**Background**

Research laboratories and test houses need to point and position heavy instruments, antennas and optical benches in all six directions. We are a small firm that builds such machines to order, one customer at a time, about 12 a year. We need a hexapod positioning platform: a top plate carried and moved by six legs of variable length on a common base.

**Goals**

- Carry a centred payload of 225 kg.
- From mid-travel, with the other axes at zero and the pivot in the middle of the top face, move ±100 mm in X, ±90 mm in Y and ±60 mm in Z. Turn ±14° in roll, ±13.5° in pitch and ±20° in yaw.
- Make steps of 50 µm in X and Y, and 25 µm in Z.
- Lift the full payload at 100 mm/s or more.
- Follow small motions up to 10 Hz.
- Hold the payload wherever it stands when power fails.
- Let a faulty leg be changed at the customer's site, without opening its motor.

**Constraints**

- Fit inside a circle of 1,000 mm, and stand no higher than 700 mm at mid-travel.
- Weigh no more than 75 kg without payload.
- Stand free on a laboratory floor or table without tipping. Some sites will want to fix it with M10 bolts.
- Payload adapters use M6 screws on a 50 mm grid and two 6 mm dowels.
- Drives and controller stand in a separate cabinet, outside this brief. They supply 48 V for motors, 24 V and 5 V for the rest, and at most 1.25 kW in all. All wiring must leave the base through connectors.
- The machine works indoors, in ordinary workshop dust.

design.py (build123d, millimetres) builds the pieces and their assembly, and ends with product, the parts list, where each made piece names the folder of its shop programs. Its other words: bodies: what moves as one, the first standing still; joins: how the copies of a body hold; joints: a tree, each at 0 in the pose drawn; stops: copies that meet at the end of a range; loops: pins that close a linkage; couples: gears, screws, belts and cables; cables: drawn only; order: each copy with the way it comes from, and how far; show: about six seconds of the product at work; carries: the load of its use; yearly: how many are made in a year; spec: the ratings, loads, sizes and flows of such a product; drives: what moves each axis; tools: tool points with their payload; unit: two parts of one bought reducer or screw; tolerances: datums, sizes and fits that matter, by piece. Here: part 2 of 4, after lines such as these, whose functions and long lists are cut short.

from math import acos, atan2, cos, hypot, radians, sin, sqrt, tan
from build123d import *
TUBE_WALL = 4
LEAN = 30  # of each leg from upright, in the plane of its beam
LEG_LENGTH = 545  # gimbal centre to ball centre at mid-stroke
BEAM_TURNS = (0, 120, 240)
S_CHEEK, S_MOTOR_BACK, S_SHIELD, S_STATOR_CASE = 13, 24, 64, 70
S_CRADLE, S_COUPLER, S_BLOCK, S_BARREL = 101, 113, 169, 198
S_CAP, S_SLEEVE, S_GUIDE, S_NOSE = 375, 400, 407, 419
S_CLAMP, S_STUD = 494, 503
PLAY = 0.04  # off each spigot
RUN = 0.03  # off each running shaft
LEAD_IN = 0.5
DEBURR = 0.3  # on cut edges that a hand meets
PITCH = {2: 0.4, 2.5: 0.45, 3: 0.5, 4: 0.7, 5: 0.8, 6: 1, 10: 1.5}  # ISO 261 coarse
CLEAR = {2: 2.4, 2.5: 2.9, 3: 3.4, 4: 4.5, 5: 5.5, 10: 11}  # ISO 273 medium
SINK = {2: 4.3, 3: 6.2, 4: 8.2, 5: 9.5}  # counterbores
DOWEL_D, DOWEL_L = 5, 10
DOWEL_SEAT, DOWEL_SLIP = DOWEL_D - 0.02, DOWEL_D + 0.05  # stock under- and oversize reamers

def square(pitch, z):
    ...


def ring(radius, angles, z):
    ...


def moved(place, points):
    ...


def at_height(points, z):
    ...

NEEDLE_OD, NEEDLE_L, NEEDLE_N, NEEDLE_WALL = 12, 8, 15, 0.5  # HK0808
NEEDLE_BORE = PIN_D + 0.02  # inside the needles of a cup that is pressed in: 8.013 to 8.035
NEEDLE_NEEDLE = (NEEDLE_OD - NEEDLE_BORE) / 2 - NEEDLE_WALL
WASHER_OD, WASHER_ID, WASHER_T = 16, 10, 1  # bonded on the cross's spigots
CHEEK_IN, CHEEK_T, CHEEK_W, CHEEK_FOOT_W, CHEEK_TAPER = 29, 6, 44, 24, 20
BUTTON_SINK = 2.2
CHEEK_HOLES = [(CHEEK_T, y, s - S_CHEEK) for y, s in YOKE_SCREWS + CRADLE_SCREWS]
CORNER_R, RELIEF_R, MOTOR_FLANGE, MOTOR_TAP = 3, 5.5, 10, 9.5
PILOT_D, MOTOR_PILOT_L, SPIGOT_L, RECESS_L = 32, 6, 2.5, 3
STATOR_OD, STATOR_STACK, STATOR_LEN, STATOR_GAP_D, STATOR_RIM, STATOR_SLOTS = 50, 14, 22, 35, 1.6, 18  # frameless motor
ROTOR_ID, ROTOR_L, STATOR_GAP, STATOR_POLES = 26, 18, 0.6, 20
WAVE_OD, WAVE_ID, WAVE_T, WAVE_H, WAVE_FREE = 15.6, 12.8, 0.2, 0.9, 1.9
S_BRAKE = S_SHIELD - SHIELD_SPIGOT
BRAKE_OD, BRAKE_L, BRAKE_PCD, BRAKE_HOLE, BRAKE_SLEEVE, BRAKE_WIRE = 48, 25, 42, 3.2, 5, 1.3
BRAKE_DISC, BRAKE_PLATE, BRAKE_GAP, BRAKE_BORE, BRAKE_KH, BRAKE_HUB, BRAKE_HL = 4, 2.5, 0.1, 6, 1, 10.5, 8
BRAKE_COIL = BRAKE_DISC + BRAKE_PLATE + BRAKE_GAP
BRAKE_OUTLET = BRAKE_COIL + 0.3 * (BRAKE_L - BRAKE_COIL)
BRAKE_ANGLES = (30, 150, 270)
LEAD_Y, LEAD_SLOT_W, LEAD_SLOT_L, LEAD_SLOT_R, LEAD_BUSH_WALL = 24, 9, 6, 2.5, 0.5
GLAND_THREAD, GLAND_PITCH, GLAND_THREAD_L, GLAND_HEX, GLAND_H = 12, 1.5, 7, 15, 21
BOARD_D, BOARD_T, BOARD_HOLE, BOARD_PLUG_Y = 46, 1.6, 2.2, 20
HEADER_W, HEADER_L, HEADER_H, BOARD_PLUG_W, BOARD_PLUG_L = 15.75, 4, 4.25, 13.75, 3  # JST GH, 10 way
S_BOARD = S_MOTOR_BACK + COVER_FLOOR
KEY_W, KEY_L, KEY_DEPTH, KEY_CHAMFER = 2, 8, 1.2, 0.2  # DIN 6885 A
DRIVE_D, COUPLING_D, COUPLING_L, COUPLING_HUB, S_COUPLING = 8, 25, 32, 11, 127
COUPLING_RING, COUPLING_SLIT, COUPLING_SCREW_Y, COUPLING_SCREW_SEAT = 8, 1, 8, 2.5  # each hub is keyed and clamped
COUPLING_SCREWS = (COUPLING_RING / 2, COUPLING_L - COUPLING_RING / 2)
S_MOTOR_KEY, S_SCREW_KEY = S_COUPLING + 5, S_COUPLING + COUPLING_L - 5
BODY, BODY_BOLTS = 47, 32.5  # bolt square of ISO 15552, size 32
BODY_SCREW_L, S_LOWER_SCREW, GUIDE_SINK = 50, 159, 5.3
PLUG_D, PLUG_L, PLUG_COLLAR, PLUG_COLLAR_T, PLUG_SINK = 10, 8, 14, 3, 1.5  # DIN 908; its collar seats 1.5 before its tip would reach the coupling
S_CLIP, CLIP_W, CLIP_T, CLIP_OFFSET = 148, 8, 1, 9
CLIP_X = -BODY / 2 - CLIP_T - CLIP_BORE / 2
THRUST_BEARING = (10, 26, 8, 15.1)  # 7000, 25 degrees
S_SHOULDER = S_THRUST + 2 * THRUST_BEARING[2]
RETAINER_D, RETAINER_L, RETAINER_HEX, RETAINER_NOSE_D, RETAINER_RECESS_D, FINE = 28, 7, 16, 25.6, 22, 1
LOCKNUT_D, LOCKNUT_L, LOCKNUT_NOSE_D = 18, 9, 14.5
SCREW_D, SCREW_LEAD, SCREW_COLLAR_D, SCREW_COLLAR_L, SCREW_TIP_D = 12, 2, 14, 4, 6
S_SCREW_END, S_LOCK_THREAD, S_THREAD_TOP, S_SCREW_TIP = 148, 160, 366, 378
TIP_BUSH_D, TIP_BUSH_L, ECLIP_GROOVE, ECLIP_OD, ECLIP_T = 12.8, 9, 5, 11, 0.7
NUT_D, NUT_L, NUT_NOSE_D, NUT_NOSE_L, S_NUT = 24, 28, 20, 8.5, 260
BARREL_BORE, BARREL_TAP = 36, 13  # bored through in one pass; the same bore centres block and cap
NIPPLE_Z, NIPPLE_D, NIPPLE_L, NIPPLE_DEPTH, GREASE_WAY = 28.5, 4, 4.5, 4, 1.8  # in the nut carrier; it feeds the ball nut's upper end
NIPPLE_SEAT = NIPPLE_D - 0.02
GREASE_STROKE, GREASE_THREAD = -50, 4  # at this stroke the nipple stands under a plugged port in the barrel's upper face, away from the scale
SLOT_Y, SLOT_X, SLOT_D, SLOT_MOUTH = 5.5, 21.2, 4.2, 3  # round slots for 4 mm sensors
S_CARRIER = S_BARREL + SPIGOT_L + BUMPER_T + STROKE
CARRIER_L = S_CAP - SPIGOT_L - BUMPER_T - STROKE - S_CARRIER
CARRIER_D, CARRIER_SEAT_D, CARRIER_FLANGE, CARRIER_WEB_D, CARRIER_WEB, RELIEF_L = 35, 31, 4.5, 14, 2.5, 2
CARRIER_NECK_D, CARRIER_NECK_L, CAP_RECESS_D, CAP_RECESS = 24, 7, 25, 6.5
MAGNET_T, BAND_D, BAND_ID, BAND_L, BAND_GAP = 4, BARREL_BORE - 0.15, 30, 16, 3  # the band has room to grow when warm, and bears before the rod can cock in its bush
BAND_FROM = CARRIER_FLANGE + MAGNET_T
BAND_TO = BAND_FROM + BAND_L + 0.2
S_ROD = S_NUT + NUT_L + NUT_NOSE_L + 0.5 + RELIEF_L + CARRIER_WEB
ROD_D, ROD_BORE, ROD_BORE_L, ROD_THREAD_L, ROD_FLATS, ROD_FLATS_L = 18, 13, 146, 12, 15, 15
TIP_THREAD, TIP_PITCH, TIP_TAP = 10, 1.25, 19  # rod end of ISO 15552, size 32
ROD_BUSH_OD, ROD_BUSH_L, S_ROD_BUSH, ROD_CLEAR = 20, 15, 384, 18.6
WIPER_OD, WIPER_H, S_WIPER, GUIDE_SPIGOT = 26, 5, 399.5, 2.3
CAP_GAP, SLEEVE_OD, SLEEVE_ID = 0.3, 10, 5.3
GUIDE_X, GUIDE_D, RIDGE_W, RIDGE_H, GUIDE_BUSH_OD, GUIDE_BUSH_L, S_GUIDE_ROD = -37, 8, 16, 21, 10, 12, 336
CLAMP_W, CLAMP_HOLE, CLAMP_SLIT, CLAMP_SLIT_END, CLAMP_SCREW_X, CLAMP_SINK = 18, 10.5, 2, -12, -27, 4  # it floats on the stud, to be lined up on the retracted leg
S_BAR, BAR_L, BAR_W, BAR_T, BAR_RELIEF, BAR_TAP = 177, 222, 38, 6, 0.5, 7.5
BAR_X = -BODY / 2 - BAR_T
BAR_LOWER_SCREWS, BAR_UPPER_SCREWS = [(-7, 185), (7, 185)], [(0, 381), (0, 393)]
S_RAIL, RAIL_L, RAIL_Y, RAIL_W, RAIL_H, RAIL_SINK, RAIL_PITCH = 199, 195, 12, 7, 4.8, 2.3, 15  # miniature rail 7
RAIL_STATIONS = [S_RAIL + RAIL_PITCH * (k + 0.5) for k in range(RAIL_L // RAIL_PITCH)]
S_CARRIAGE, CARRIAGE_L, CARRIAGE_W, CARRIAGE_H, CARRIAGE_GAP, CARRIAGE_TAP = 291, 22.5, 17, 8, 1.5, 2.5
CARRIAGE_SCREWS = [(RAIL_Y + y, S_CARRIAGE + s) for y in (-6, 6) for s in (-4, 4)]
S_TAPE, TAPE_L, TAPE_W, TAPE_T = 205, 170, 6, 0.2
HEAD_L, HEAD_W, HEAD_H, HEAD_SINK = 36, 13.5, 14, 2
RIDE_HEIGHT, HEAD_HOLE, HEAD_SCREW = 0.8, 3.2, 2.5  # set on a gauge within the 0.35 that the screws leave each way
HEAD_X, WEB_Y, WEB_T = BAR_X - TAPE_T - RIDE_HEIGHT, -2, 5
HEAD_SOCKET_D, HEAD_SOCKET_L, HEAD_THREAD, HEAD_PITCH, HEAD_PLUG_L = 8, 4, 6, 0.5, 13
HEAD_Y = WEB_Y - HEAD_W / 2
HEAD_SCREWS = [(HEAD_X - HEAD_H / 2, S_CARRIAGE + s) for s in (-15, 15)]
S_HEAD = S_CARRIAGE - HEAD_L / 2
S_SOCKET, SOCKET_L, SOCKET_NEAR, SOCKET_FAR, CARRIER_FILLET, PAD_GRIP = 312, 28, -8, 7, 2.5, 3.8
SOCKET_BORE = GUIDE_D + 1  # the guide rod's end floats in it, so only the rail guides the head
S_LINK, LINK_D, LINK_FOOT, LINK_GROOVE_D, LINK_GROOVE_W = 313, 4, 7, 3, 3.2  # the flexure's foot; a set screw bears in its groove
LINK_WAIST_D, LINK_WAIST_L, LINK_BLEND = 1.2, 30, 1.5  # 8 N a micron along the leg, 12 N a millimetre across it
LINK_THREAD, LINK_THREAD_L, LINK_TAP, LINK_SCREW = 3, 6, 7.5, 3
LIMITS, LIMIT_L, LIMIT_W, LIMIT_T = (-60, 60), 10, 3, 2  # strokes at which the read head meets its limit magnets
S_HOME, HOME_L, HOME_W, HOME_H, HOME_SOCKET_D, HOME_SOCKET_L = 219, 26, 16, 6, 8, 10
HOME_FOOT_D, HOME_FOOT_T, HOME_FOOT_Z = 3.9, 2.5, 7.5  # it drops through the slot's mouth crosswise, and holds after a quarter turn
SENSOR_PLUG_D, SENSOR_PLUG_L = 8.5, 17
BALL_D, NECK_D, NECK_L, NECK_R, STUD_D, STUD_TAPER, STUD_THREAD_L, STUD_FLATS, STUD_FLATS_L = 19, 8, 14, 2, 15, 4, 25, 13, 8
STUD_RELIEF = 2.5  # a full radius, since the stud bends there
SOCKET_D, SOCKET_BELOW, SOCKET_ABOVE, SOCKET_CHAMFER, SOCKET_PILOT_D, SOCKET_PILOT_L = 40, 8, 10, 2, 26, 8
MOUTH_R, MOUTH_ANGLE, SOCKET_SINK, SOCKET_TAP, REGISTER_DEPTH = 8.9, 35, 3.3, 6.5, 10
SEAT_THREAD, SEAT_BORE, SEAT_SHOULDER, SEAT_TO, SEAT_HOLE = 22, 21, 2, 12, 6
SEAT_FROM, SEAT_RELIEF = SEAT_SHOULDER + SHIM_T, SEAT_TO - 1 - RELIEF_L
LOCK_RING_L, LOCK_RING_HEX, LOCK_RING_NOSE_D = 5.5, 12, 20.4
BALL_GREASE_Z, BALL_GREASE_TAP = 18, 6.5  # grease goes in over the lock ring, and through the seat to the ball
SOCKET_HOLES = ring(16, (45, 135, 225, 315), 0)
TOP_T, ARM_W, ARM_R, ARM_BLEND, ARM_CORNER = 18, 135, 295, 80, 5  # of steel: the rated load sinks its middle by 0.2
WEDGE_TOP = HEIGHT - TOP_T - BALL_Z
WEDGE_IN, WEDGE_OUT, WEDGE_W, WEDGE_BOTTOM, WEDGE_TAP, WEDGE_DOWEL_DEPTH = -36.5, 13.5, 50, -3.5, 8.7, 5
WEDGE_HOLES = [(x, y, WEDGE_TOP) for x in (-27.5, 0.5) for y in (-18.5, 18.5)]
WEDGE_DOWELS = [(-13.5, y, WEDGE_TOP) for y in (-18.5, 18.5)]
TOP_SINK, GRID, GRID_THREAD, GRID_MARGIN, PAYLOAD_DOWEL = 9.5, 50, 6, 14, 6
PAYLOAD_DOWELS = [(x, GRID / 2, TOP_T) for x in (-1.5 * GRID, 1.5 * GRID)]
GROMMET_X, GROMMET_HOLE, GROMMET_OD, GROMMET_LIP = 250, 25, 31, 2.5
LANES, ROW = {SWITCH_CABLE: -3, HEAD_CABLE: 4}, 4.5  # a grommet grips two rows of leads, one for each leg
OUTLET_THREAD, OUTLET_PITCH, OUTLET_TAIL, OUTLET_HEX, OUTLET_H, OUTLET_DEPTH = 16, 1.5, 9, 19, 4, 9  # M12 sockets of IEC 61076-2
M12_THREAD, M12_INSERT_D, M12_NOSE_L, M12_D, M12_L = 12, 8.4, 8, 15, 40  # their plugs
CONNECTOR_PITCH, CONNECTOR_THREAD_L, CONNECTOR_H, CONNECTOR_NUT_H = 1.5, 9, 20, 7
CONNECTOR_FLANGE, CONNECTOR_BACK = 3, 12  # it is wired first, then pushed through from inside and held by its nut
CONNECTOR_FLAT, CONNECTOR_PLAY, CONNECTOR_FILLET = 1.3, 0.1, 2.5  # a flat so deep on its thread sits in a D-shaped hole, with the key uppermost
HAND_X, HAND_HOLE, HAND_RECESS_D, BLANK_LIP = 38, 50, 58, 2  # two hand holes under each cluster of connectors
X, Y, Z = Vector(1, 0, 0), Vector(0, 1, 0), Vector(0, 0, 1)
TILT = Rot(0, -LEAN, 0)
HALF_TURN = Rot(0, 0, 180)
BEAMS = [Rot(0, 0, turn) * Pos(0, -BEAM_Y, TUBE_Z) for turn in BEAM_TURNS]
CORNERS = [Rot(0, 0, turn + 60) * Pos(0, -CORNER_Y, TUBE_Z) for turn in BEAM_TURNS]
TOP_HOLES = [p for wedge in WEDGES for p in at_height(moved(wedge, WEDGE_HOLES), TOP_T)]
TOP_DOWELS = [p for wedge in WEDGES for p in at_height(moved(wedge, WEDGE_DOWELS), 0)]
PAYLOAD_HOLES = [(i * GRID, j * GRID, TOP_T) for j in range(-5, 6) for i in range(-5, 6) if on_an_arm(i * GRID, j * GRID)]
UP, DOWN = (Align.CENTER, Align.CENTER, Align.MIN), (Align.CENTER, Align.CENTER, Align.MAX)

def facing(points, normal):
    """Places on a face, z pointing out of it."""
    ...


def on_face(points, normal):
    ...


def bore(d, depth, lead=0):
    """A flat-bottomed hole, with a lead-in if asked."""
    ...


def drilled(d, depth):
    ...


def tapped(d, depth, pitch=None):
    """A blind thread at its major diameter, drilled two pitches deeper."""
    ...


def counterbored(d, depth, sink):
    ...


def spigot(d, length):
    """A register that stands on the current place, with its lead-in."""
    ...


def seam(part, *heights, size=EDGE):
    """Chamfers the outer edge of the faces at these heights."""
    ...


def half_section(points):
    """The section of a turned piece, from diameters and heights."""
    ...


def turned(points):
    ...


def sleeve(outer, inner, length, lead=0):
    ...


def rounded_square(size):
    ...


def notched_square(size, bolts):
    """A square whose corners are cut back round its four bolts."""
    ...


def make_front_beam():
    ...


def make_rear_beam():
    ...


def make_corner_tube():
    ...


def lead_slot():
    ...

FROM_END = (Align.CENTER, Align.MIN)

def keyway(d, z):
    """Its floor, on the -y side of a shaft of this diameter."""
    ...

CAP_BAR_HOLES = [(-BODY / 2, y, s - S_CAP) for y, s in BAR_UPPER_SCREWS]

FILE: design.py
def make_front_cap():
    top = S_GUIDE - CAP_GAP
    with BuildPart() as cap:
        extrude(rounded_square(BODY), S_SLEEVE - S_CAP)
        seam(cap, 0)
        extrude(Pos(0, 0, S_SLEEVE - S_CAP) * notched_square(BODY, BODY_BOLTS), top - S_SLEEVE)
        with on_face([(0, 0, 0)], -Z):
            spigot(BARREL_BORE, SPIGOT_L)
        with on_face([(0, 0, -SPIGOT_L)], -Z):  # room for the carrier's neck
            bore(CAP_RECESS_D, CAP_RECESS)
        with Locations((0, 0, top - S_CAP)):
            bore(WIPER_OD, top - S_WIPER, LEAD_IN)
            bore(ROD_CLEAR, top - S_CAP + SPIGOT_L)
        with Locations((0, 0, S_WIPER - S_CAP)):
            bore(ROD_BUSH_OD, S_WIPER - S_ROD_BUSH, LEAD_IN)
        with on_face(square(BODY_BOLTS, 0), -Z):
            bore(CLEAR[5], S_SLEEVE - S_CAP)
        with on_face(CAP_BAR_HOLES, -X):
            tapped(4, BAR_TAP)
    return cap.part


def guide_outline():
    with BuildSketch() as outline:
        with Locations((BODY / 2, 0)):
            RectangleRounded(BODY / 2 - GUIDE_X + RIDGE_W / 2, BODY, CORNER_R, align=(Align.MAX, Align.CENTER))
    return outline.sketch


def make_guide_plate():
    thick = S_NOSE - S_GUIDE
    with BuildPart() as plate:
        extrude(guide_outline(), RIDGE_H)
        with Locations((GUIDE_X + RIDGE_W / 2, 0, thick)):  # leaves the ridge that holds the guide bush
            Box(2 * BODY, BODY, RIDGE_H, align=(Align.MIN, Align.CENTER, Align.MIN), mode=Mode.SUBTRACT)
        with on_face([(0, 0, 0)], -Z):  # keeps the wiper in
            spigot(WIPER_OD, GUIDE_SPIGOT)
        with Locations((0, 0, thick)):
            bore(ROD_CLEAR, thick + GUIDE_SPIGOT, LEAD_IN)
        with Locations((GUIDE_X, 0, RIDGE_H)):
            bore(GUIDE_BUSH_OD, GUIDE_BUSH_L, LEAD_IN)
            bore(GUIDE_D + 0.6, RIDGE_H)
        with on_face(square(BODY_BOLTS, thick), Z):
            counterbored(5, thick, GUIDE_SINK)
    return plate.part


NUT_SEAT = S_NUT + NUT_L - S_CARRIER
ROD_SEAT, CARRIER_TOP = S_ROD - S_CARRIER, CARRIER_L + CARRIER_NECK_L
NIPPLE_MOUTH = [(CARRIER_SEAT_D / 2, 0, NIPPLE_Z)]


def make_nut_carrier():
    """The rod is turned until the nipple faces the barrel's port before the tip clamp is tightened."""
    web, nut_room = ROD_SEAT - CARRIER_WEB, NUT_D + 0.2
    with BuildPart() as carrier:
        revolve(half_section([(nut_room + 1, 0), (CARRIER_D - 1, 0), (CARRIER_D, 0.5), (CARRIER_D, CARRIER_FLANGE), (CARRIER_SEAT_D, CARRIER_FLANGE),
                              (CARRIER_SEAT_D, BAND_FROM), (BAND_ID, BAND_FROM), (BAND_ID, BAND_TO), (CARRIER_SEAT_D, BAND_TO),
                              (CARRIER_SEAT_D, CARRIER_L - 0.5), (CARRIER_SEAT_D - 0.6, CARRIER_L), (CARRIER_NECK_D, CARRIER_L), (CARRIER_NECK_D, CARRIER_TOP - 0.5),
                              (CARRIER_NECK_D - 1, CARRIER_TOP), (ROD_D, CARRIER_TOP), (ROD_D, ROD_SEAT + RELIEF_L), (ROD_D + 0.4, ROD_SEAT + RELIEF_L),
                              (ROD_D + 0.4, ROD_SEAT), (CARRIER_WEB_D, ROD_SEAT), (CARRIER_WEB_D, web), (NUT_NOSE_D + 0.4, web), (NUT_NOSE_D + 0.4, web - RELIEF_L),
                              (NUT_NOSE_D, web - RELIEF_L), (NUT_NOSE_D, NUT_SEAT), (nut_room, NUT_SEAT), (nut_room, 0.5)]), Axis.Z)
        with on_face(NIPPLE_MOUTH, X):
            bore(NIPPLE_SEAT, NIPPLE_DEPTH)
            bore(GREASE_WAY, CARRIER_SEAT_D / 2)
    return carrier.part


def make_wear_band():
    """Split: it springs into the carrier's groove, and its gap lets the air past."""
    with BuildPart() as band:
        revolve(half_section([(BAND_ID, 0), (BAND_D - 1, 0), (BAND_D, 0.5), (BAND_D, BAND_L - 0.5), (BAND_D - 1, BAND_L), (BAND_ID, BAND_L)]), Axis.Z)
        Box(BAND_D, BAND_GAP, BAND_L, align=(Align.MIN, Align.CENTER, Align.MIN), mode=Mode.SUBTRACT)
    return band.part


def make_tip_bush():
    inner = SCREW_TIP_D + 0.05
    with BuildPart() as bush:
        revolve(half_section([(inner, 0), (TIP_BUSH_D - 1, 0), (TIP_BUSH_D, 0.5), (TIP_BUSH_D, TIP_BUSH_L - 0.5), (TIP_BUSH_D - 1, TIP_BUSH_L), (inner, TIP_BUSH_L)]), Axis.Z)
    return bush.part


ROD_L = S_CLAMP - S_ROD


def make_thrust_rod():
    outer, root = ROD_D - RUN, ROD_D - 1.6 * FINE
    with BuildPart() as rod:
        revolve(half_section([(0, 0), (root, 0), (ROD_D, 0.8), (ROD_D, ROD_THREAD_L), (root, ROD_THREAD_L), (root, ROD_THREAD_L + RELIEF_L), (outer, ROD_THREAD_L + RELIEF_L),
                              (outer, ROD_L - 2), (outer - 1.4, ROD_L), (0, ROD_L)]), Axis.Z)
        with on_face([(0, 0, 0)], -Z):
            drilled(ROD_BORE, ROD_BORE_L)
        with Locations((0, 0, ROD_L)):
            tapped(TIP_THREAD, TIP_TAP, TIP_PITCH)
            with GridLocations(ROD_FLATS + ROD_D, 0, 2, 1):
                Box(ROD_D, ROD_D, ROD_FLATS_L, align=DOWN, mode=Mode.SUBTRACT)
    return rod.part


GUIDE_ROD_L = S_STUD - S_GUIDE_ROD
LINK_NECK = LINK_FOOT + LINK_WAIST_L  # where the flexure's thread begins
LINK_ROOM = S_LINK + LINK_NECK - S_GUIDE_ROD  # so much of its waist lies inside the guide rod


def make_guide_rod():
    with BuildPart() as rod:
        Cylinder((GUIDE_D - RUN) / 2, GUIDE_ROD_L, align=UP)
        chamfer(rod.edges().filter_by(GeomType.CIRCLE), LEAD_IN)
        with on_face([(0, 0, 0)], -Z):
            tapped(LINK_THREAD, LINK_ROOM + LINK_TAP)
            drilled(LINK_D, LINK_ROOM - 0.5)
    return rod.part


def make_link_flexure():
    """Ties the read head to the guide rod, along the leg only."""
    def blend_end(d, centre, side):
        return d / 2, centre + side * sqrt(LINK_BLEND ** 2 - (waist + LINK_BLEND - d / 2) ** 2)

    foot, waist, groove, top = (LINK_D - RUN) / 2, LINK_WAIST_D / 2, (LINK_FOOT - LINK_GROOVE_W) / 2, LINK_NECK + LINK_THREAD_L
    low, high = (waist, LINK_FOOT + LINK_BLEND), (waist, LINK_NECK - LINK_BLEND)
    shoulder, stud = blend_end(2 * foot, low[1], -1), blend_end(LINK_THREAD, high[1], 1)
    with BuildPart() as flexure:
        with BuildSketch(Plane.XZ):
            with BuildLine():
                Polyline(stud, (LINK_THREAD / 2, top - 0.4), (LINK_THREAD / 2 - 0.4, top), (0, top), (0, 0), (foot - 0.3, 0), (foot, 0.3), (foot, groove), (LINK_GROOVE_D / 2, groove),
                         (LINK_GROOVE_D / 2, LINK_FOOT - groove), (foot, LINK_FOOT - groove), shoulder)
                RadiusArc(shoulder, low, LINK_BLEND)
                Line(low, high)
                RadiusArc(high, stud, LINK_BLEND)
            make_face()
        revolve(axis=Axis.Z)
    return flexure.part


def clamp_outline():
    with BuildSketch() as outline:
        with Locations((GUIDE_X / 2, 0)):
            SlotCenterToCenter(-GUIDE_X, CLAMP_W)
    return outline.sketch


CLAMP_T = S_STUD - S_CLAMP
CLAMP_SCREW = [(CLAMP_SCREW_X, -CLAMP_W / 2, CLAMP_T / 2)]


def make_tip_clamp():
    with BuildPart() as clamp:
        extrude(clamp_outline(), CLAMP_T)
        with Locations((0, 0, CLAMP_T)):
            bore(CLAMP_HOLE, CLAMP_T, 0.3)
        with Locations((GUIDE_X, 0, CLAMP_T)):
            bore(GUIDE_D, CLAMP_T, 0.3)
        with BuildSketch():
            with Locations((GUIDE_X, 0)):  # right through the outer end, so that both jaws are free
                SlotCenterToCenter(2 * (CLAMP_SLIT_END - GUIDE_X), CLAMP_SLIT)
        extrude(amount=CLAMP_T, mode=Mode.SUBTRACT)
        with on_face(CLAMP_SCREW, -Y):
            bore(3, CLAMP_W)
            counterbored(3, CLAMP_W / 2, CLAMP_SINK)
    return clamp.part


# ---------------------------------------------------------------- linear encoder
BAR_HOLES = [(0, y, s - S_BAR) for y, s in BAR_LOWER_SCREWS + BAR_UPPER_SCREWS]
RAIL_HOLES = [(0, RAIL_Y, s - S_BAR) for s in RAIL_STATIONS]
BAR_RELIEF_ENDS = (S_BARREL - 2 - S_BAR, S_CAP + 1 - S_BAR)


def bar_outline():
    with BuildSketch(Plane.YZ) as outline:
        with Locations((0, BAR_L / 2)):
            RectangleRounded(BAR_W, BAR_L, CORNER_R)
    return outline.sketch


def make_scale_bar():
    with BuildPart() as bar:
        extrude(bar_outline(), BAR_T)
        with Locations((BAR_T - BAR_RELIEF / 2, 0, BAR_RELIEF_ENDS[0])):  # it seats on the end blocks, clear of the barrel
            Box(BAR_RELIEF, BAR_W, BAR_RELIEF_ENDS[1] - BAR_RELIEF_ENDS[0], align=UP, mode=Mode.SUBTRACT)
        with on_face(BAR_HOLES, -X):
            counterbored(4, BAR_T, BUTTON_SINK)
        with on_face(RAIL_HOLES, -X):
            bore(2, BAR_T)
    return bar.part


def head_carrier_outline(with_pad=True):
    """Web for the read head, socket for the guide rod and pad for the carriage; z counts from the head's lower end."""
    web_top, socket, end = WEB_Y + WEB_T, S_SOCKET - S_HEAD, S_SOCKET + SOCKET_L - S_HEAD
    pad_from, pad_to, pad_edge = (HEAD_L - 16) / 2, (HEAD_L + 16) / 2, RAIL_Y + CARRIAGE_W / 2 + 1
    pad = [(web_top, pad_from), (pad_edge, pad_from), (pad_edge, pad_to), (web_top, pad_to)] if with_pad else []
    with BuildSketch(Plane.YZ) as outline:
        Polygon((WEB_Y, 0), (web_top, 0), *pad, (web_top, socket), (SOCKET_FAR, socket), (SOCKET_FAR, end), (SOCKET_NEAR, end), (SOCKET_NEAR, socket), (WEB_Y, socket), align=None)
        fillet([v for v in outline.vertices() if WEB_Y - 0.1 < v.X < web_top + 0.1 and v.Y > 1], CARRIER_FILLET)
    return outline.sketch


HEAD_BACK = HEAD_X - HEAD_H  # the carrier's outer face, its x = 0
PAD_T = BAR_X - CARRIAGE_H - HEAD_BACK
PAD_HOLES = [(0, y, s - S_HEAD) for y, s in CARRIAGE_SCREWS]
WEB_HOLES = [(x - HEAD_BACK, WEB_Y, s - S_HEAD) for x, s in HEAD_SCREWS]
SOCKET_MOUTH = [(GUIDE_X - HEAD_BACK, 0, S_SOCKET + SOCKET_L - S_HEAD)]
SOCKET_DEPTH = S_SOCKET + SOCKET_L - S_GUIDE_ROD + 1
LINK_SEAT_D, LINK_DEPTH = LINK_D + 0.05, S_SOCKET + SOCKET_L - S_LINK + 0.2
LINK_SCREW_HOLE = [(0, 0, S_LINK + LINK_FOOT / 2 - S_HEAD)]
LINK_SCREW_L = GUIDE_X - HEAD_BACK - LINK_GROOVE_D / 2


def make_head_carrier():
    with BuildPart() as carrier:
        extrude(head_carrier_outline(), PAD_T)
        extrude(head_carrier_outline(False), HEAD_H)
        with on_face(PAD_HOLES, -X):
            counterbored(2, PAD_T, PAD_T - PAD_GRIP)
        with on_face(WEB_HOLES, -Y):
            bore(HEAD_SCREW, WEB_T)
        with on_face(SOCKET_MOUTH, Z):
            bore(SOCKET_BORE, SOCKET_DEPTH, 0.3)
            bore(LINK_SEAT_D, LINK_DEPTH)
        with on_face(LINK_SCREW_HOLE, -X):
            bore(LINK_SCREW, GUIDE_X - HEAD_BACK)
    return carrier.part


# ---------------------------------------------------------------- upper joint, each piece but the lock ring and the top plate about the ball's centre
STUD_SEAT = S_STUD - LEG_LENGTH


def make_ball_stud():
    r, root = (BALL_D - RUN) / 2, (TIP_THREAD - 1.6 * TIP_PITCH) / 2
    tip, neck = STUD_SEAT - STUD_THREAD_L, (NECK_D / 2, -sqrt(r ** 2 - NECK_D ** 2 / 4))
    cove = STUD_RELIEF / 2
    run_out = (TIP_THREAD / 2, STUD_SEAT - cove - sqrt(cove ** 2 - (root + cove - TIP_THREAD / 2) ** 2))
    with BuildPart() as stud:
        with BuildSketch(Plane.XZ) as section:
            with BuildLine():
                Polyline((0, r), (0, tip), (root, tip), (TIP_THREAD / 2, tip + 1), run_out)
                ThreePointArc(run_out, (root, STUD_SEAT - cove), (root + cove, STUD_SEAT))
                Polyline((root + cove, STUD_SEAT), (STUD_D / 2, STUD_SEAT), (STUD_D / 2, -NECK_L - STUD_TAPER), (NECK_D / 2, -NECK_L), neck)
                ThreePointArc(neck, (r, 0), (0, r))
            make_face()
            fillet([v for v in section.vertices() if abs(v.X - NECK_D / 2) < 1e-6 and v.Y > -NECK_L - 1], NECK_R)
        revolve(axis=Axis.Z)
        with Locations((0, 0, STUD_SEAT + 3)):
            with GridLocations(STUD_FLATS + STUD_D, 0, 2, 1):
                Box(STUD_D, STUD_D, STUD_FLATS_L, align=UP, mode=Mode.SUBTRACT)
    return stud.part


def make_ball_housing():
    top, pilot = SOCKET_ABOVE + SOCKET_PILOT_L, SOCKET_PILOT_D - PLAY
    lip = -sqrt(BALL_D ** 2 / 4 - MOUTH_R ** 2)
    mouth = 2 * (MOUTH_R + (SOCKET_BELOW + lip) * tan(radians(MOUTH_ANGLE)))
    with BuildPart() as housing:
        revolve(half_section([(mouth, -SOCKET_BELOW), (SOCKET_D - 2 * SOCKET_CHAMFER, -SOCKET_BELOW), (SOCKET_D, SOCKET_CHAMFER - SOCKET_BELOW), (SOCKET_D, SOCKET_ABOVE - 0.5), (SOCKET_D - 1, SOCKET_ABOVE),
                              (pilot, SOCKET_ABOVE), (pilot, top - 0.5), (pilot - 1, top), (SEAT_THREAD, top), (SEAT_THREAD, SEAT_RELIEF + RELIEF_L),
                              (SEAT_THREAD + 0.4, SEAT_RELIEF + RELIEF_L), (SEAT_THREAD + 0.4, SEAT_RELIEF), (SEAT_BORE, SEAT_RELIEF), (SEAT_BORE, SEAT_SHOULDER),
                              (BALL_D, SEAT_SHOULDER), (BALL_D, 0), (2 * MOUTH_R, 0), (2 * MOUTH_R, lip)]), Axis.Z)
        Sphere(BALL_D / 2, mode=Mode.SUBTRACT)
        with on_face(at_height(SOCKET_HOLES, -SOCKET_BELOW), -Z):
            counterbored(3, SOCKET_BELOW + SOCKET_ABOVE, SOCKET_SINK)
    return housing.part


def make_ball_seat():
    """It lands on the shim, not on the ball."""
    outer = SEAT_BORE - PLAY
    with BuildPart() as seat:
        revolve(half_section([(SEAT_HOLE, SEAT_FROM), (outer - 0.6, SEAT_FROM), (outer, SEAT_FROM + 0.3), (outer, SEAT_TO), (SEAT_HOLE, SEAT_TO)]), Axis.Z)
        Sphere(BALL_D / 2, mode=Mode.SUBTRACT)
    return seat.part


def make_lock_ring():
    """Clamps seat and shim on the housing's shoulder with 4.5 kN, more than the leg's peak thrust."""
    with BuildPart() as lock:
        revolve(half_section([(0, 0), (LOCK_RING_NOSE_D, 0), (SEAT_THREAD, 0.8), (SEAT_THREAD, LOCK_RING_L - 0.8), (LOCK_RING_NOSE_D, LOCK_RING_L), (0, LOCK_RING_L)]), Axis.Z)
        extrude(hexagon(LOCK_RING_HEX, 0), LOCK_RING_L, mode=Mode.SUBTRACT)
    return lock.part


def wedge_side():
    def seat_z(x):
        return SOCKET_ABOVE / cos(radians(LEAN)) + x * tan(radians(LEAN))

    toe = (WEDGE_BOTTOM - seat_z(0)) / tan(radians(LEAN))
    with BuildSketch(Plane.XZ) as side:
        Polygon((WEDGE_IN, WEDGE_BOTTOM), (toe, WEDGE_BOTTOM), (WEDGE_OUT, seat_z(WEDGE_OUT)), (WEDGE_OUT, WEDGE_TOP), (WEDGE_IN, WEDGE_TOP), align=None)
    return side.sketch


WEDGE_NORMAL = Vector(sin(radians(LEAN)), 0, -cos(radians(LEAN)))
WEDGE_SEAT = moved(TILT, [(0, 0, SOCKET_ABOVE)])
WEDGE_SEAT_HOLES = moved(TILT, at_height(SOCKET_HOLES, SOCKET_ABOVE))
WEDGE_GREASE_PORT, WEDGE_GREASE_DEPTH = moved(TILT, [(0, WEDGE_W / 2, BALL_GREASE_Z)]), (WEDGE_W - SOCKET_PILOT_D) / 2 + 1


def make_angle_block():
    with BuildPart() as block:
        extrude(wedge_side(), WEDGE_W / 2, both=True)
        with on_face(WEDGE_SEAT, WEDGE_NORMAL):
            bore(SOCKET_PILOT_D, REGISTER_DEPTH, LEAD_IN)
        with on_face(WEDGE_SEAT_HOLES, WEDGE_NORMAL):
            tapped(3, SOCKET_TAP)
        with on_face(WEDGE_HOLES, Z):
            tapped(5, WEDGE_TAP)
        with on_face(WEDGE_DOWELS, Z):
            bore(DOWEL_SEAT, WEDGE_DOWEL_DEPTH, 0.3)
        with on_face(WEDGE_GREASE_PORT, Y):
            bore(SINK[GREASE_THREAD], BUTTON_SINK)
            bore(GREASE_THREAD, BUTTON_SINK + BALL_GREASE_TAP)
            bore(GREASE_THREAD - PITCH[GREASE_THREAD], WEDGE_GREASE_DEPTH)
    return block.part


def top_outline():
    with BuildSketch() as outline:
        with PolarLocations(ARM_R / 2, len(BEAM_TURNS), -90):
            Rectangle(ARM_R, ARM_W)
        corners = outline.vertices().sort_by_distance((0, 0, 0))
        fillet(corners[:3], ARM_BLEND)
        fillet(outline.vertices().sort_by_distance((0, 0, 0))[-6:], ARM_CORNER)
    return outline.sketch


def make_top_plate():
    with BuildPart() as plate:
        extrude(top_outline(), TOP_T)
        seam(plate, 0, TOP_T)
        with on_face(TOP_HOLES, Z):
            bore(CLEAR[5], TOP_T)
            bore(SINK[5], TOP_SINK, DEBURR)
        for z, side in ((TOP_T, Z), (0, -Z)):
            with on_face(at_height(TOP_DOWELS, z), side):
                bore(DOWEL_SLIP, TOP_T, LEAD_IN)
            with on_face(at_height(PAYLOAD_HOLES, z), side):
                bore(GRID_THREAD, TOP_T, DEBURR)
            with on_face(at_height(PAYLOAD_DOWELS, z), side):
                bore(PAYLOAD_DOWEL, TOP_T, LEAD_IN)
    return plate.part


# ---------------------------------------------------------------- bought parts
CAP_HEADS = {2: (3.8, 1.5), 2.5: (4.5, 2), 3: (5.5, 2.5), 4: (7, 3), 5: (8.5, 4)}  # ISO 4762: head, key
BUTTON_HEADS = {4: (7.6, 2.2, 2.5), 5: (9.5, 2.75, 3)}  # ISO 7380: head, height, key


def hexagon(across_flats, z):
    with BuildSketch(Plane.XY.offset(z)) as outline:
        RegularPolygon(across_flats / 2, 6, major_radius=False)
    return outline.sketch


def shank(d, length):
    tip = min(0.12 * d, 0.6)
    return [(0, -length), (d - 2 * tip, -length), (d, tip - length), (d, 0)]

def make_cap_screw(d, length):
    head, key = CAP_HEADS[d]
    with BuildPart() as screw:
        revolve(half_section([*shank(d, length), (head, 0), (head, 0.9 * d), (head - 0.17 * d, d), (0, d)]), Axis.Z)
        extrude(hexagon(key, d), -0.55 * d, mode=Mode.SUBTRACT)
    return screw.part


def make_button_screw(d, length):
    head, high, key = BUTTON_HEADS[d]
    with BuildPart() as screw:
        with BuildSketch(Plane.XZ):
            with BuildLine():
                Polyline((0.2 * head, high), (0, high), *[(w / 2, z) for w, z in shank(d, length)], (head / 2, 0), (head / 2, 0.15 * high))
                RadiusArc((head / 2, 0.15 * high), (0.2 * head, high), -0.55 * head)
            make_face()
        revolve(axis=Axis.Z)
        extrude(hexagon(key, high), -0.6 * high, mode=Mode.SUBTRACT)
    return screw.part


def make_set_screw(d, length):
    """ISO 4026; z counts from its top face."""
    with BuildPart() as screw:
        revolve(half_section([(0, -length), (2 * d / 3, -length), (d, d / 6 - length), (d, 0), (0, 0)]), Axis.Z)
        extrude(hexagon(d / 2, 0), -2 * d / 3, mode=Mode.SUBTRACT)
    return screw.part


def make_grease_nipple():
    return turned([(GREASE_WAY, 0), (NIPPLE_D - 0.6, 0), (NIPPLE_D, 0.6), (NIPPLE_D, NIPPLE_L), (NIPPLE_D - 0.6, NIPPLE_L), (GREASE_WAY, NIPPLE_L - 1)])


def make_screw_plug():
    neck = PLUG_D - 1.6 * FINE
    with BuildPart() as plug:
        revolve(half_section([*shank(PLUG_D, PLUG_L)[:3], (PLUG_D, -1.5 * FINE), (neck, -1.5 * FINE), (neck, 0), (PLUG_COLLAR, 0), (PLUG_COLLAR, PLUG_COLLAR_T - 0.5),
                              (PLUG_COLLAR - 1, PLUG_COLLAR_T), (0, PLUG_COLLAR_T)]), Axis.Z)
        extrude(hexagon(5, PLUG_COLLAR_T), -5, mode=Mode.SUBTRACT)
    return plug.part


def make_thrust_washer():
    """Its chamfer leads the cross into the fork."""
    return turned([(WASHER_ID, 0), (WASHER_OD, 0), (WASHER_OD, WASHER_T - LEAD_IN), (WASHER_OD - 2 * LEAD_IN, WASHER_T), (WASHER_ID, WASHER_T)])


def make_dowel():
    return sleeve(DOWEL_D, 0, DOWEL_L, 0.5)


def make_needle_cup():
    with BuildPart() as cup:
        Cylinder(NEEDLE_OD / 2, NEEDLE_L)
        chamfer(cup.edges().filter_by(GeomType.CIRCLE), 0.6 * NEEDLE_WALL)  # its rolled-over rims
        Cylinder(NEEDLE_OD / 2 - NEEDLE_WALL, NEEDLE_L - 2 * NEEDLE_WALL, mode=Mode.SUBTRACT)
        Cylinder(NEEDLE_BORE / 2 + 0.2 * NEEDLE_NEEDLE, NEEDLE_L, mode=Mode.SUBTRACT)  # the lips keep the cage in
    return cup.part


def make_needle_cage():
    middle, room = (NEEDLE_BORE + NEEDLE_NEEDLE) / 2, NEEDLE_L - 2 * NEEDLE_WALL
    with BuildPart() as cage:
        Cylinder(middle + 0.25 * NEEDLE_NEEDLE, room - 0.2)
        Cylinder(middle - 0.2 * NEEDLE_NEEDLE, room, mode=Mode.SUBTRACT)
        with PolarLocations(middle, NEEDLE_N):
            Cylinder(NEEDLE_NEEDLE / 2, room - 0.4 * NEEDLE_NEEDLE - 0.6)
    return cage.part


def make_inner_ring(bearing):
    inside, _, width, shoulder = bearing
    return sleeve(shoulder, inside, width)


def make_outer_ring(bearing):
    """With its seals, which stand back from the faces."""
    inside, outside, width, shoulder = bearing
    gap, rim = shoulder + 0.1, outside - 0.3 * (outside - inside)
    return turned([(gap, 0.3), (rim, 0.3), (rim, 0), (outside, 0), (outside, width), (rim, width), (rim, width - 0.3), (gap, width - 0.3)])


def make_wave_washer():
    def wave(radius):
        rise = (WAVE_H - WAVE_T) / 2
        return Edge.make_spline([(x, y, rise + rise * cos(3 * atan2(y, x))) for x, y, _ in ring(radius, range(0, 360, 10), 0)], periodic=True)

    with BuildPart() as washer:
        extrude(Face.make_surface_from_curves(wave(WAVE_ID / 2), wave(WAVE_OD / 2)), amount=WAVE_T, dir=(0, 0, 1))
    return washer.part


def make_stator_stack():
    with BuildPart() as stack:
        with BuildSketch():
            Circle(STATOR_OD / 2)
            Circle(STATOR_GAP_D / 2, mode=Mode.SUBTRACT)
            with PolarLocations(STATOR_GAP_D / 2, STATOR_SLOTS):
                Rectangle(2.4, 1.2, mode=Mode.SUBTRACT)  # slot mouths between the teeth
        extrude(amount=STATOR_STACK)
    return stack.part


def make_stator_windings():
    tall, outer, inner = (STATOR_LEN - STATOR_STACK) / 2, STATOR_OD / 2 - STATOR_RIM, STATOR_GAP_D / 2 + 1.3
    with BuildPart() as windings:
        with Locations((0, 0, -tall / 2), (0, 0, STATOR_STACK + tall / 2)):
            Cylinder(outer, tall)
            Cylinder(inner, tall, mode=Mode.SUBTRACT)
        ends = windings.edges().filter_by(GeomType.CIRCLE).group_by(Axis.Z)
        chamfer(ends[0] + ends[-1], tall * 0.3)
        with Locations((0, 0, -tall), (0, 0, STATOR_STACK + tall)):
            with PolarLocations((outer + inner) / 2, STATOR_SLOTS):
                Box(outer - inner + 2, 0.5 + STATOR_OD / 150, tall * 1.5, mode=Mode.SUBTRACT)  # between the coils
    return windings.part


def make_rotor_magnets():
    """z counts from the stator stack's lower face; the magnets stand out at both ends."""
    outer = STATOR_GAP_D / 2 - STATOR_GAP
    with BuildPart() as rotor:
        with Locations((0, 0, STATOR_STACK / 2)):
            Cylinder(outer, ROTOR_L)
            Cylinder(ROTOR_ID / 2, ROTOR_L, mode=Mode.SUBTRACT)
            with PolarLocations(outer, STATOR_POLES):
                Box((outer - ROTOR_ID / 2) * 1.1, 0.5, ROTOR_L, mode=Mode.SUBTRACT)  # between the magnets
    return rotor.part


def round_the_brake(d, low, high, mode):
    """Upright round bars where the brake's three screws pass."""
    with Locations((0, 0, low)):
        with PolarLocations(BRAKE_PCD / 2, len(BRAKE_ANGLES), 90):
            Cylinder(d / 2, high - low, align=UP, mode=mode)


def make_brake_body():
    """Coil body and spacer sleeves; z counts from the face that the disc rubs on."""
    with BuildPart() as body:
        with Locations((0, 0, BRAKE_COIL)):
            Cylinder(BRAKE_OD / 2, BRAKE_L - BRAKE_COIL, align=UP)
        chamfer(body.edges().group_by(Axis.Z)[-1], 0.01 * BRAKE_OD)
        round_the_brake(BRAKE_SLEEVE, 0, BRAKE_COIL + 1, Mode.ADD)
        round_the_brake(BRAKE_HOLE, 0, BRAKE_L, Mode.SUBTRACT)
        with Locations((0, 0, BRAKE_L)):
            bore(0.72 * BRAKE_PCD, 0.8)
            bore(BRAKE_HUB + 1, BRAKE_L)
        with Locations((0, -BRAKE_OD / 2, BRAKE_OUTLET)):
            Box(2 * BRAKE_WIRE + 1, 6, BRAKE_WIRE + 1, mode=Mode.SUBTRACT)  # where the leads come out
    return body.part


def make_brake_plate():
    with BuildPart() as plate:
        with Locations((0, 0, BRAKE_DISC + BRAKE_PLATE)):
            Cylinder(BRAKE_OD / 2 - 0.5, BRAKE_PLATE, align=DOWN)
            bore(BRAKE_HUB + 1, BRAKE_PLATE)
        round_the_brake(BRAKE_SLEEVE + 0.4, BRAKE_DISC, BRAKE_DISC + BRAKE_PLATE, Mode.SUBTRACT)  # it slides on the sleeves
    return plate.part


def make_brake_disc():
    with BuildPart() as disc:
        Cylinder((BRAKE_PCD - BRAKE_SLEEVE) / 2 - 1, BRAKE_DISC, align=UP)
        Cylinder(BRAKE_HUB / 2, BRAKE_HL, align=UP)
        Cylinder(BRAKE_BORE / 2, BRAKE_HL, align=UP, mode=Mode.SUBTRACT)
        Box(KEY_W, BRAKE_BORE / 2 + BRAKE_KH, BRAKE_HL, align=(Align.CENTER, Align.MIN, Align.MIN), mode=Mode.SUBTRACT)
    return disc.part


def make_lead_bush():
    with BuildPart() as bush:
        with BuildSketch():
            add(lead_slot())
            add(offset(lead_slot(), -LEAD_BUSH_WALL, mode=Mode.PRIVATE), mode=Mode.SUBTRACT)
        extrude(amount=S_STATOR_CASE - S_BRAKE)
    return bush.part


def make_key():
    with BuildPart() as key:
        with BuildSketch():
            SlotOverall(KEY_L, KEY_W)
        extrude(amount=KEY_W)
        chamfer(key.faces().sort_by(Axis.Z)[0].edges() + key.faces().sort_by(Axis.Z)[-1].edges(), KEY_CHAMFER)
    return key.part


def make_gland():
    with BuildPart() as gland:
        revolve(half_section([(0, -GLAND_THREAD_L), (GLAND_THREAD, -GLAND_THREAD_L), (GLAND_THREAD, 0), (GLAND_THREAD - 0.5, 0), (GLAND_THREAD - 0.5, 8), (GLAND_HEX - 0.4, 8),
                              (GLAND_HEX - 0.4, GLAND_H - 3), (GLAND_HEX - 4, GLAND_H), (0, GLAND_H)]), Axis.Z)
        extrude(hexagon(GLAND_HEX, 0), 4.6)
        extrude(hexagon(GLAND_HEX, 8), 6)
        with Locations((0, 0, GLAND_H)):
            bore(6.6, GLAND_H + GLAND_THREAD_L)
    return gland.part


def board_plug_nose():
    """With the rib that keys it."""
    with BuildSketch(Plane.XZ) as nose:
        with Locations((0, HEADER_H / 2)):
            Rectangle(BOARD_PLUG_W - 1, HEADER_H - 2)
            with Locations((0, HEADER_H / 2 - 0.75)):
                Rectangle(BOARD_PLUG_W / 3, 0.5)
    return nose.sketch


def make_board_socket():
    """It stands on z = 0, its mouth at y = 0."""
    with BuildPart() as socket:
        Box(HEADER_W, HEADER_L, HEADER_H, align=(Align.CENTER, Align.MAX, Align.MIN))
        extrude(board_plug_nose(), BOARD_PLUG_L, mode=Mode.SUBTRACT)
    return socket.part


def make_board_plug():
    with BuildPart() as plug:
        with Locations((0, 0, HEADER_H / 2)):
            Box(BOARD_PLUG_W, BOARD_PLUG_L, HEADER_H - 0.5, align=(*FROM_END, Align.CENTER))
        extrude(board_plug_nose(), BOARD_PLUG_L)
    return plug.part


def make_m12_socket():
    """z counts from the beam's face; the contacts are left off"""
    floor = OUTLET_H - OUTLET_DEPTH
    with BuildPart() as socket:
        revolve(half_section([*shank(OUTLET_THREAD, OUTLET_TAIL), (0, 0)]), Axis.Z)
        extrude(hexagon(OUTLET_HEX, 0), OUTLET_H)
        with Locations((0, 0, OUTLET_H)):
            bore(M12_THREAD, OUTLET_DEPTH)
        with Locations((0, 0, floor)):  # the insert, with the keyway of its coding
            Cylinder(M12_INSERT_D / 2, OUTLET_DEPTH - 0.5, align=UP)
        with Locations((0, M12_INSERT_D / 2, floor)):
            Box(1, 1.4, OUTLET_DEPTH, align=UP, mode=Mode.SUBTRACT)
    return socket.part


def make_m12_plug():
    """z counts from the socket's mouth; the coupling screw is drawn as one with the moulded body"""
    inside = M12_INSERT_D + 0.2
    return turned([(0, 0), (inside, 0), (inside, -M12_NOSE_L), (M12_THREAD, -M12_NOSE_L), (M12_THREAD, 0), (M12_D, 0), (M12_D, 11), (M12_D - 3, 11), (M12_D - 3, 12),
                   (M12_D - 0.5, 12), (M12_D - 1.5, 28), (M12_D - 4, 30), (M12_D - 6, M12_L), (0, M12_L)])


COUPLING_SEATS = [(COUPLING_SCREW_SEAT, COUPLING_SCREW_Y, z) for z in COUPLING_SCREWS]


def make_coupling():
    folds = [(d, COUPLING_HUB + (COUPLING_L - 2 * COUPLING_HUB) * k / 8) for k, d in enumerate((19, 24) * 4 + (19,))]
    far = COUPLING_L - COUPLING_HUB
    with BuildPart() as coupling:
        revolve(half_section([(DRIVE_D, 0), (COUPLING_D, 0), (COUPLING_D, COUPLING_HUB), *folds, (COUPLING_D, far), (COUPLING_D, COUPLING_L), (DRIVE_D, COUPLING_L),
                              (DRIVE_D, far), (17, far), (17, COUPLING_HUB), (DRIVE_D, COUPLING_HUB)]), Axis.Z)
        with Locations((0, 0, 0), (0, 0, far)):  # keyways
            Box(KEY_W, DRIVE_D / 2 + BRAKE_KH, COUPLING_HUB, align=(Align.CENTER, Align.MAX, Align.MIN), mode=Mode.SUBTRACT)
        with Locations(*[(0, COUPLING_D / 2, z) for z in COUPLING_SCREWS]):  # each clamp ring is slit, and cut half free of its hub
            Box(COUPLING_SLIT, COUPLING_D, COUPLING_RING, mode=Mode.SUBTRACT)
        with Locations(*[(0, COUPLING_D / 2, z) for z in (COUPLING_RING + COUPLING_SLIT / 2, COUPLING_L - COUPLING_RING - COUPLING_SLIT / 2)]):
            Box(COUPLING_D, COUPLING_D, COUPLING_SLIT, mode=Mode.SUBTRACT)
        with on_face(COUPLING_SEATS, X):
            bore(3, COUPLING_D)
            bore(CLEAR[3], COUPLING_SCREW_SEAT)
            Cylinder(SINK[3] / 2, COUPLING_D, align=UP, mode=Mode.SUBTRACT)
    return coupling.part


def make_ball_screw():
    """Right-handed, its ends machined to order; z counts from the shoulder that seats on the thrust bearings."""
    journal, groove = THRUST_BEARING[0], S_THREAD_TOP + TIP_BUSH_L + 0.1
    steps = [(0, S_SCREW_END), (DRIVE_D - 1, S_SCREW_END), (DRIVE_D - 0.02, S_SCREW_END + 0.5), (DRIVE_D - 0.02, S_LOCK_THREAD), (journal, S_LOCK_THREAD), (journal, S_SHOULDER),
             (SCREW_COLLAR_D, S_SHOULDER), (SCREW_COLLAR_D, S_SHOULDER + SCREW_COLLAR_L), (SCREW_D, S_SHOULDER + SCREW_COLLAR_L), (SCREW_D, S_THREAD_TOP), (SCREW_TIP_D, S_THREAD_TOP),
             (SCREW_TIP_D, groove), (ECLIP_GROOVE, groove), (ECLIP_GROOVE, groove + ECLIP_T + 0.05), (SCREW_TIP_D, groove + ECLIP_T + 0.05), (SCREW_TIP_D, S_SCREW_TIP), (0, S_SCREW_TIP)]
    with BuildPart() as screw:
        revolve(half_section([(d, s - S_SHOULDER) for d, s in steps]), Axis.Z)
        extrude(keyway(DRIVE_D, S_SCREW_KEY - S_SHOULDER), KEY_W, mode=Mode.SUBTRACT)
    return screw.part


def make_ball_nut():
    inside = SCREW_D + 0.4
    with BuildPart() as nut:
        revolve(half_section([(inside, 0), (NUT_D, 0), (NUT_D, NUT_L), (NUT_NOSE_D - 1.5, NUT_L), (NUT_NOSE_D - 1.5, NUT_L + 1.5), (NUT_NOSE_D, NUT_L + 1.5),
                              (NUT_NOSE_D, NUT_L + NUT_NOSE_L), (inside, NUT_L + NUT_NOSE_L)]), Axis.Z)
        with GridLocations(NUT_D, 0, 2, 1):  # spanner flats
            Box(2, NUT_D, 4, align=UP, mode=Mode.SUBTRACT)
    return nut.part


def make_lock_nut():
    inside = THRUST_BEARING[0]
    with BuildPart() as nut:
        revolve(half_section([(inside, 0), (LOCKNUT_D, 0), (LOCKNUT_D, LOCKNUT_L - 1), (LOCKNUT_NOSE_D, LOCKNUT_L - 1), (LOCKNUT_NOSE_D, LOCKNUT_L), (inside, LOCKNUT_L)]), Axis.Z)
        with PolarLocations(LOCKNUT_D / 2, 4):
            Box(4, 3, LOCKNUT_L - 1, align=UP, mode=Mode.SUBTRACT)
    return nut.part


def make_e_clip():
    with BuildPart() as clip:
        with BuildSketch():
            Circle(ECLIP_OD / 2)
            Circle(ECLIP_GROOVE / 2, mode=Mode.SUBTRACT)
            Rectangle(ECLIP_OD, 0.82 * ECLIP_GROOVE, align=(Align.MIN, Align.CENTER), mode=Mode.SUBTRACT)
        extrude(amount=ECLIP_T)
    return clip.part


def make_wiper():
    """As fitted; free, its lip stands 0.5 into the rod."""
    lip = ROD_D - RUN
    return turned([(ROD_D + 1, 0), (WIPER_OD, 0), (WIPER_OD, WIPER_H), (WIPER_OD - 2.5, WIPER_H), (WIPER_OD - 4, 2.7), (ROD_D + 1.2, WIPER_H), (lip, WIPER_H), (lip, WIPER_H - 1)])


def make_rail():
    """z counts from its lower end; it stands toward -x."""
    with BuildPart() as rail:
        Box(RAIL_H, RAIL_W, RAIL_L, align=(Align.MAX, Align.CENTER, Align.MIN))
        with Locations(*[(1.6 - RAIL_H, y, 0) for y in (-RAIL_W / 2, RAIL_W / 2)]):  # ball tracks
            Box(1.2, 1.2, RAIL_L, align=UP, mode=Mode.SUBTRACT)
        with on_face([(-RAIL_H, 0, s - S_RAIL) for s in RAIL_STATIONS], -X):
            bore(CLEAR[2], RAIL_H)
            bore(4.2, RAIL_SINK)
    return rail.part


CARRIAGE_HOLES = [(-CARRIAGE_H, y - RAIL_Y, s - S_CARRIAGE) for y, s in CARRIAGE_SCREWS]


def make_carriage():
    with BuildPart() as carriage:
        with Locations((-CARRIAGE_GAP, 0, 0)):
            Box(CARRIAGE_H - CARRIAGE_GAP, CARRIAGE_W, CARRIAGE_L, align=(Align.MAX, Align.CENTER, Align.CENTER))
        Box(RAIL_H + 0.1, RAIL_W + 0.1, CARRIAGE_L, align=(Align.MAX, Align.CENTER, Align.CENTER), mode=Mode.SUBTRACT)
        with Locations(*[(1.6 - RAIL_H, y, 0) for y in (-RAIL_W / 2, RAIL_W / 2)]):  # rows of balls
            Box(1.1, 1.1, CARRIAGE_L)
        with on_face(CARRIAGE_HOLES, -X):
            bore(2, CARRIAGE_TAP + 0.5)
    return carriage.part


def make_tape():
    with BuildPart() as tape:
        Box(TAPE_T, TAPE_W, TAPE_L, align=(Align.MAX, Align.CENTER, Align.MIN))
    return tape.part


def make_read_head():
    with BuildPart() as head:
        Box(HEAD_H, HEAD_W, HEAD_L, align=(Align.MAX, Align.CENTER, Align.MIN))
        chamfer(head.edges().filter_by(Axis.Z), 0.6)
        with on_face([(x - HEAD_X, -HEAD_W / 2, s - S_HEAD) for x, s in HEAD_SCREWS], -Y):
            bore(HEAD_HOLE, HEAD_W)
            bore(5.7, HEAD_SINK)
        with Locations((-HEAD_H / 2, 0, 0)):  # socket
            Cylinder(HEAD_SOCKET_D / 2, HEAD_SOCKET_L, align=DOWN)
            bore(HEAD_THREAD, HEAD_SOCKET_L)
    return head.part


def make_head_plug():
    return turned([(0, 1 - HEAD_SOCKET_L), (HEAD_THREAD, 1 - HEAD_SOCKET_L), (HEAD_THREAD, 0), (HEAD_SOCKET_D, 0), (HEAD_SOCKET_D, 4), (6, 4), (6, 9), (4.5, HEAD_PLUG_L), (0, HEAD_PLUG_L)])


def make_limit_magnet():
    with BuildPart() as magnet:
        Box(LIMIT_T, LIMIT_W, LIMIT_L, align=(Align.MAX, Align.MIN, Align.CENTER))
    return magnet.part


def make_home_switch():
    """It stands on the barrel's face, x = 0, with an M8 socket."""
    lips = SLOT_X - BODY / 2 + sqrt(SLOT_D ** 2 - SLOT_MOUTH ** 2) / 2
    foot = lips - sqrt(HOME_FOOT_D ** 2 - SLOT_MOUTH ** 2) / 2
    with BuildPart() as switch:
        with Locations((foot, SLOT_Y, HOME_FOOT_Z)):
            Sphere(HOME_FOOT_D / 2)
            Box(HOME_FOOT_D, HOME_FOOT_D, HOME_FOOT_T, mode=Mode.INTERSECT)
        with on_face([(foot, SLOT_Y, HOME_FOOT_Z)], X):
            Cylinder(HOME_FOOT_T / 2 - 0.1, -foot, align=UP)
        Box(HOME_H, HOME_W, HOME_L, align=(Align.MIN, Align.CENTER, Align.CENTER))
        chamfer(switch.edges().filter_by(Axis.Y).group_by(Axis.X)[-1], 3)
        with on_face([(HOME_H, SLOT_Y, HOME_FOOT_Z)], X):
            Cylinder(CAP_HEADS[2][0] / 2, 2, align=UP)
        with on_face([(HOME_H, 0, 0)], X):
            Cylinder(HOME_SOCKET_D / 2 + 1, HOME_SOCKET_L, align=UP)
        with on_face([(HOME_H + HOME_SOCKET_L, 0, 0)], X):
            bore(HOME_SOCKET_D, 7)
    return switch.part


def make_sensor_plug():
    return turned([(0, -6), (HOME_SOCKET_D, -6), (HOME_SOCKET_D, 0), (SENSOR_PLUG_D + 0.5, 0), (SENSOR_PLUG_D, 9), (6, SENSOR_PLUG_L), (0, SENSOR_PLUG_L)])


def make_cable_clip():
    """It lies on x = 0, its loop along y at the origin's height."""
    loop = -CLIP_X - BODY / 2
    with BuildPart() as clip:
        with BuildSketch(Plane.XZ):
            with Locations((-loop, 0)):
                Circle(loop)
            Rectangle(2 * CLIP_T, CLIP_OFFSET + 4.5, align=(Align.MAX, Align.MIN))
            with Locations((-loop, 0)):
                Circle(loop - CLIP_T, mode=Mode.SUBTRACT)
        extrude(amount=CLIP_W / 2, both=True)
        with on_face([(-2 * CLIP_T, 0, CLIP_OFFSET)], -X):
            bore(4.3, 2 * CLIP_T)
    return clip.part


def make_grommet():
    face, back = GROMMET_OD - 2, -TUBE_WALL - GROMMET_LIP
    with BuildPart() as grommet:
        revolve(half_section([(0, GROMMET_LIP), (face, GROMMET_LIP), (GROMMET_OD, 0), (GROMMET_HOLE, 0), (GROMMET_HOLE, -TUBE_WALL), (GROMMET_OD, -TUBE_WALL), (face, back), (0, back)]), Axis.Z)
        for d, lane in LANES.items():
            with Locations((lane, ROW, GROMMET_LIP), (lane, -ROW, GROMMET_LIP)):
                bore(d, GROMMET_LIP - back)
    return grommet.part


def make_blanking_plug(hole, wall):
    back = -wall - BLANK_LIP
    return turned([(0, BLANK_LIP), (hole + 4, BLANK_LIP), (hole + 6, 0), (hole, 0), (hole, -wall), (hole + 2, -wall), (hole - 1, back), (hole - 5, back), (hole - 5, 0), (0, 0)])


def make_connector(shell):
    """z counts from the beam's outer face."""
    d, outer = shell
    barrel, mouth, flange = d - 3, d - 5, -TUBE_WALL - CONNECTOR_FLANGE
    with BuildPart() as connector:
        revolve(half_section([(0, -CONNECTOR_BACK), (barrel, -CONNECTOR_BACK), (barrel, flange), (outer, flange), (outer, -TUBE_WALL), (d, -TUBE_WALL),
                              (d, CONNECTOR_THREAD_L), (barrel, CONNECTOR_THREAD_L + 1), (barrel, CONNECTOR_H), (mouth, CONNECTOR_H), (mouth, CONNECTOR_H - 8), (0, CONNECTOR_H - 8)]), Axis.Z)
        with Locations((0, mouth / 2, CONNECTOR_H - 8)):  # key
            Box(2, 1.6, 7, align=UP)
        with Locations((0, d / 2 - CONNECTOR_FLAT, -TUBE_WALL)):
            Box(outer, outer, TUBE_WALL + CONNECTOR_H, align=(*FROM_END, Align.MIN), mode=Mode.SUBTRACT)
    return connector.part


def make_connector_nut(shell):
    d, outer = shell
    with BuildPart() as nut:
        Cylinder(outer / 2, 2, align=UP)
        extrude(hexagon(d + 3, 0), CONNECTOR_NUT_H)
        with Locations((0, 0, CONNECTOR_NUT_H)):
            bore(d, CONNECTOR_NUT_H)
    return nut.part


# ---------------------------------------------------------------- places of the repeated parts
def up(s):
    return Pos(0, 0, s)


def each(frames, places, piece):
    return [frame * place * piece for frame in frames for place in places]


PIN_SIDES = (Y, -Y, X, -X)  # two in the bracket, then two in the yoke


def pins_at(distance):
    return [Plane(side * distance, z_dir=side).location for side in PIN_SIDES]


CHEEK_PLACES = [turn * Pos(CHEEK_IN, 0, S_CHEEK) for turn in (Location(), HALF_TURN)]
CHEEK_SCREW_PLACES = [cheek * place * up(-BUTTON_SINK) for cheek in CHEEK_PLACES for place in facing(CHEEK_HOLES, X)]
BAR_PLACE, CARRIER_PLACE, BRAKE_PLACE = Pos(BAR_X, 0, S_BAR), Pos(HEAD_BACK, 0, S_HEAD), up(S_BRAKE) * Rot(180, 0, 0)
HEADER_PLACE = Pos(0, BOARD_PLUG_Y, S_BOARD + BOARD_T)
RAIL_SEATS = moved(Pos(RAIL_SINK - RAIL_H, 0, 0) * BAR_PLACE, RAIL_HOLES)
STOP_PLACES = facing([RAIL_SEATS[0], RAIL_SEATS[-1]], -X)
HEAD_SOCKET = (HEAD_X - HEAD_H / 2, HEAD_Y, S_HEAD - HEAD_SOCKET_L)
LIMIT_PLACES = [Pos(BAR_X, -BAR_W / 2, S_CARRIAGE + stroke + side * LIMIT_L / 2) for stroke, side in zip(LIMITS, (-1, 1))]  # each holds the signal on as far as the bumper


def key_at(d, s):
    return Plane((0, KEY_DEPTH - d / 2, s), x_dir=Z, z_dir=-Y).location


if __name__ == "__main__":
    m2x6, m5x16, m5x50 = make_cap_screw(2, 6), make_cap_screw(5, 16), make_cap_screw(5, BODY_SCREW_L)
    m4x5, m4x10, m5x12 = make_button_screw(GREASE_THREAD, 5), make_button_screw(4, 10), make_button_screw(5, 12)
    dowel, key, here = make_dowel(), make_key(), [Location()]
    m12_socket, m12_plug = make_m12_socket(), make_m12_plug()
    assembly = Compound(children=[
        BEAMS[0] * make_front_beam(),  # Front beam-1
        *each(BEAMS[1:], here, make_rear_beam()),  # Rear beam
        *each(CORNERS, here, make_corner_tube()),  # Corner tube
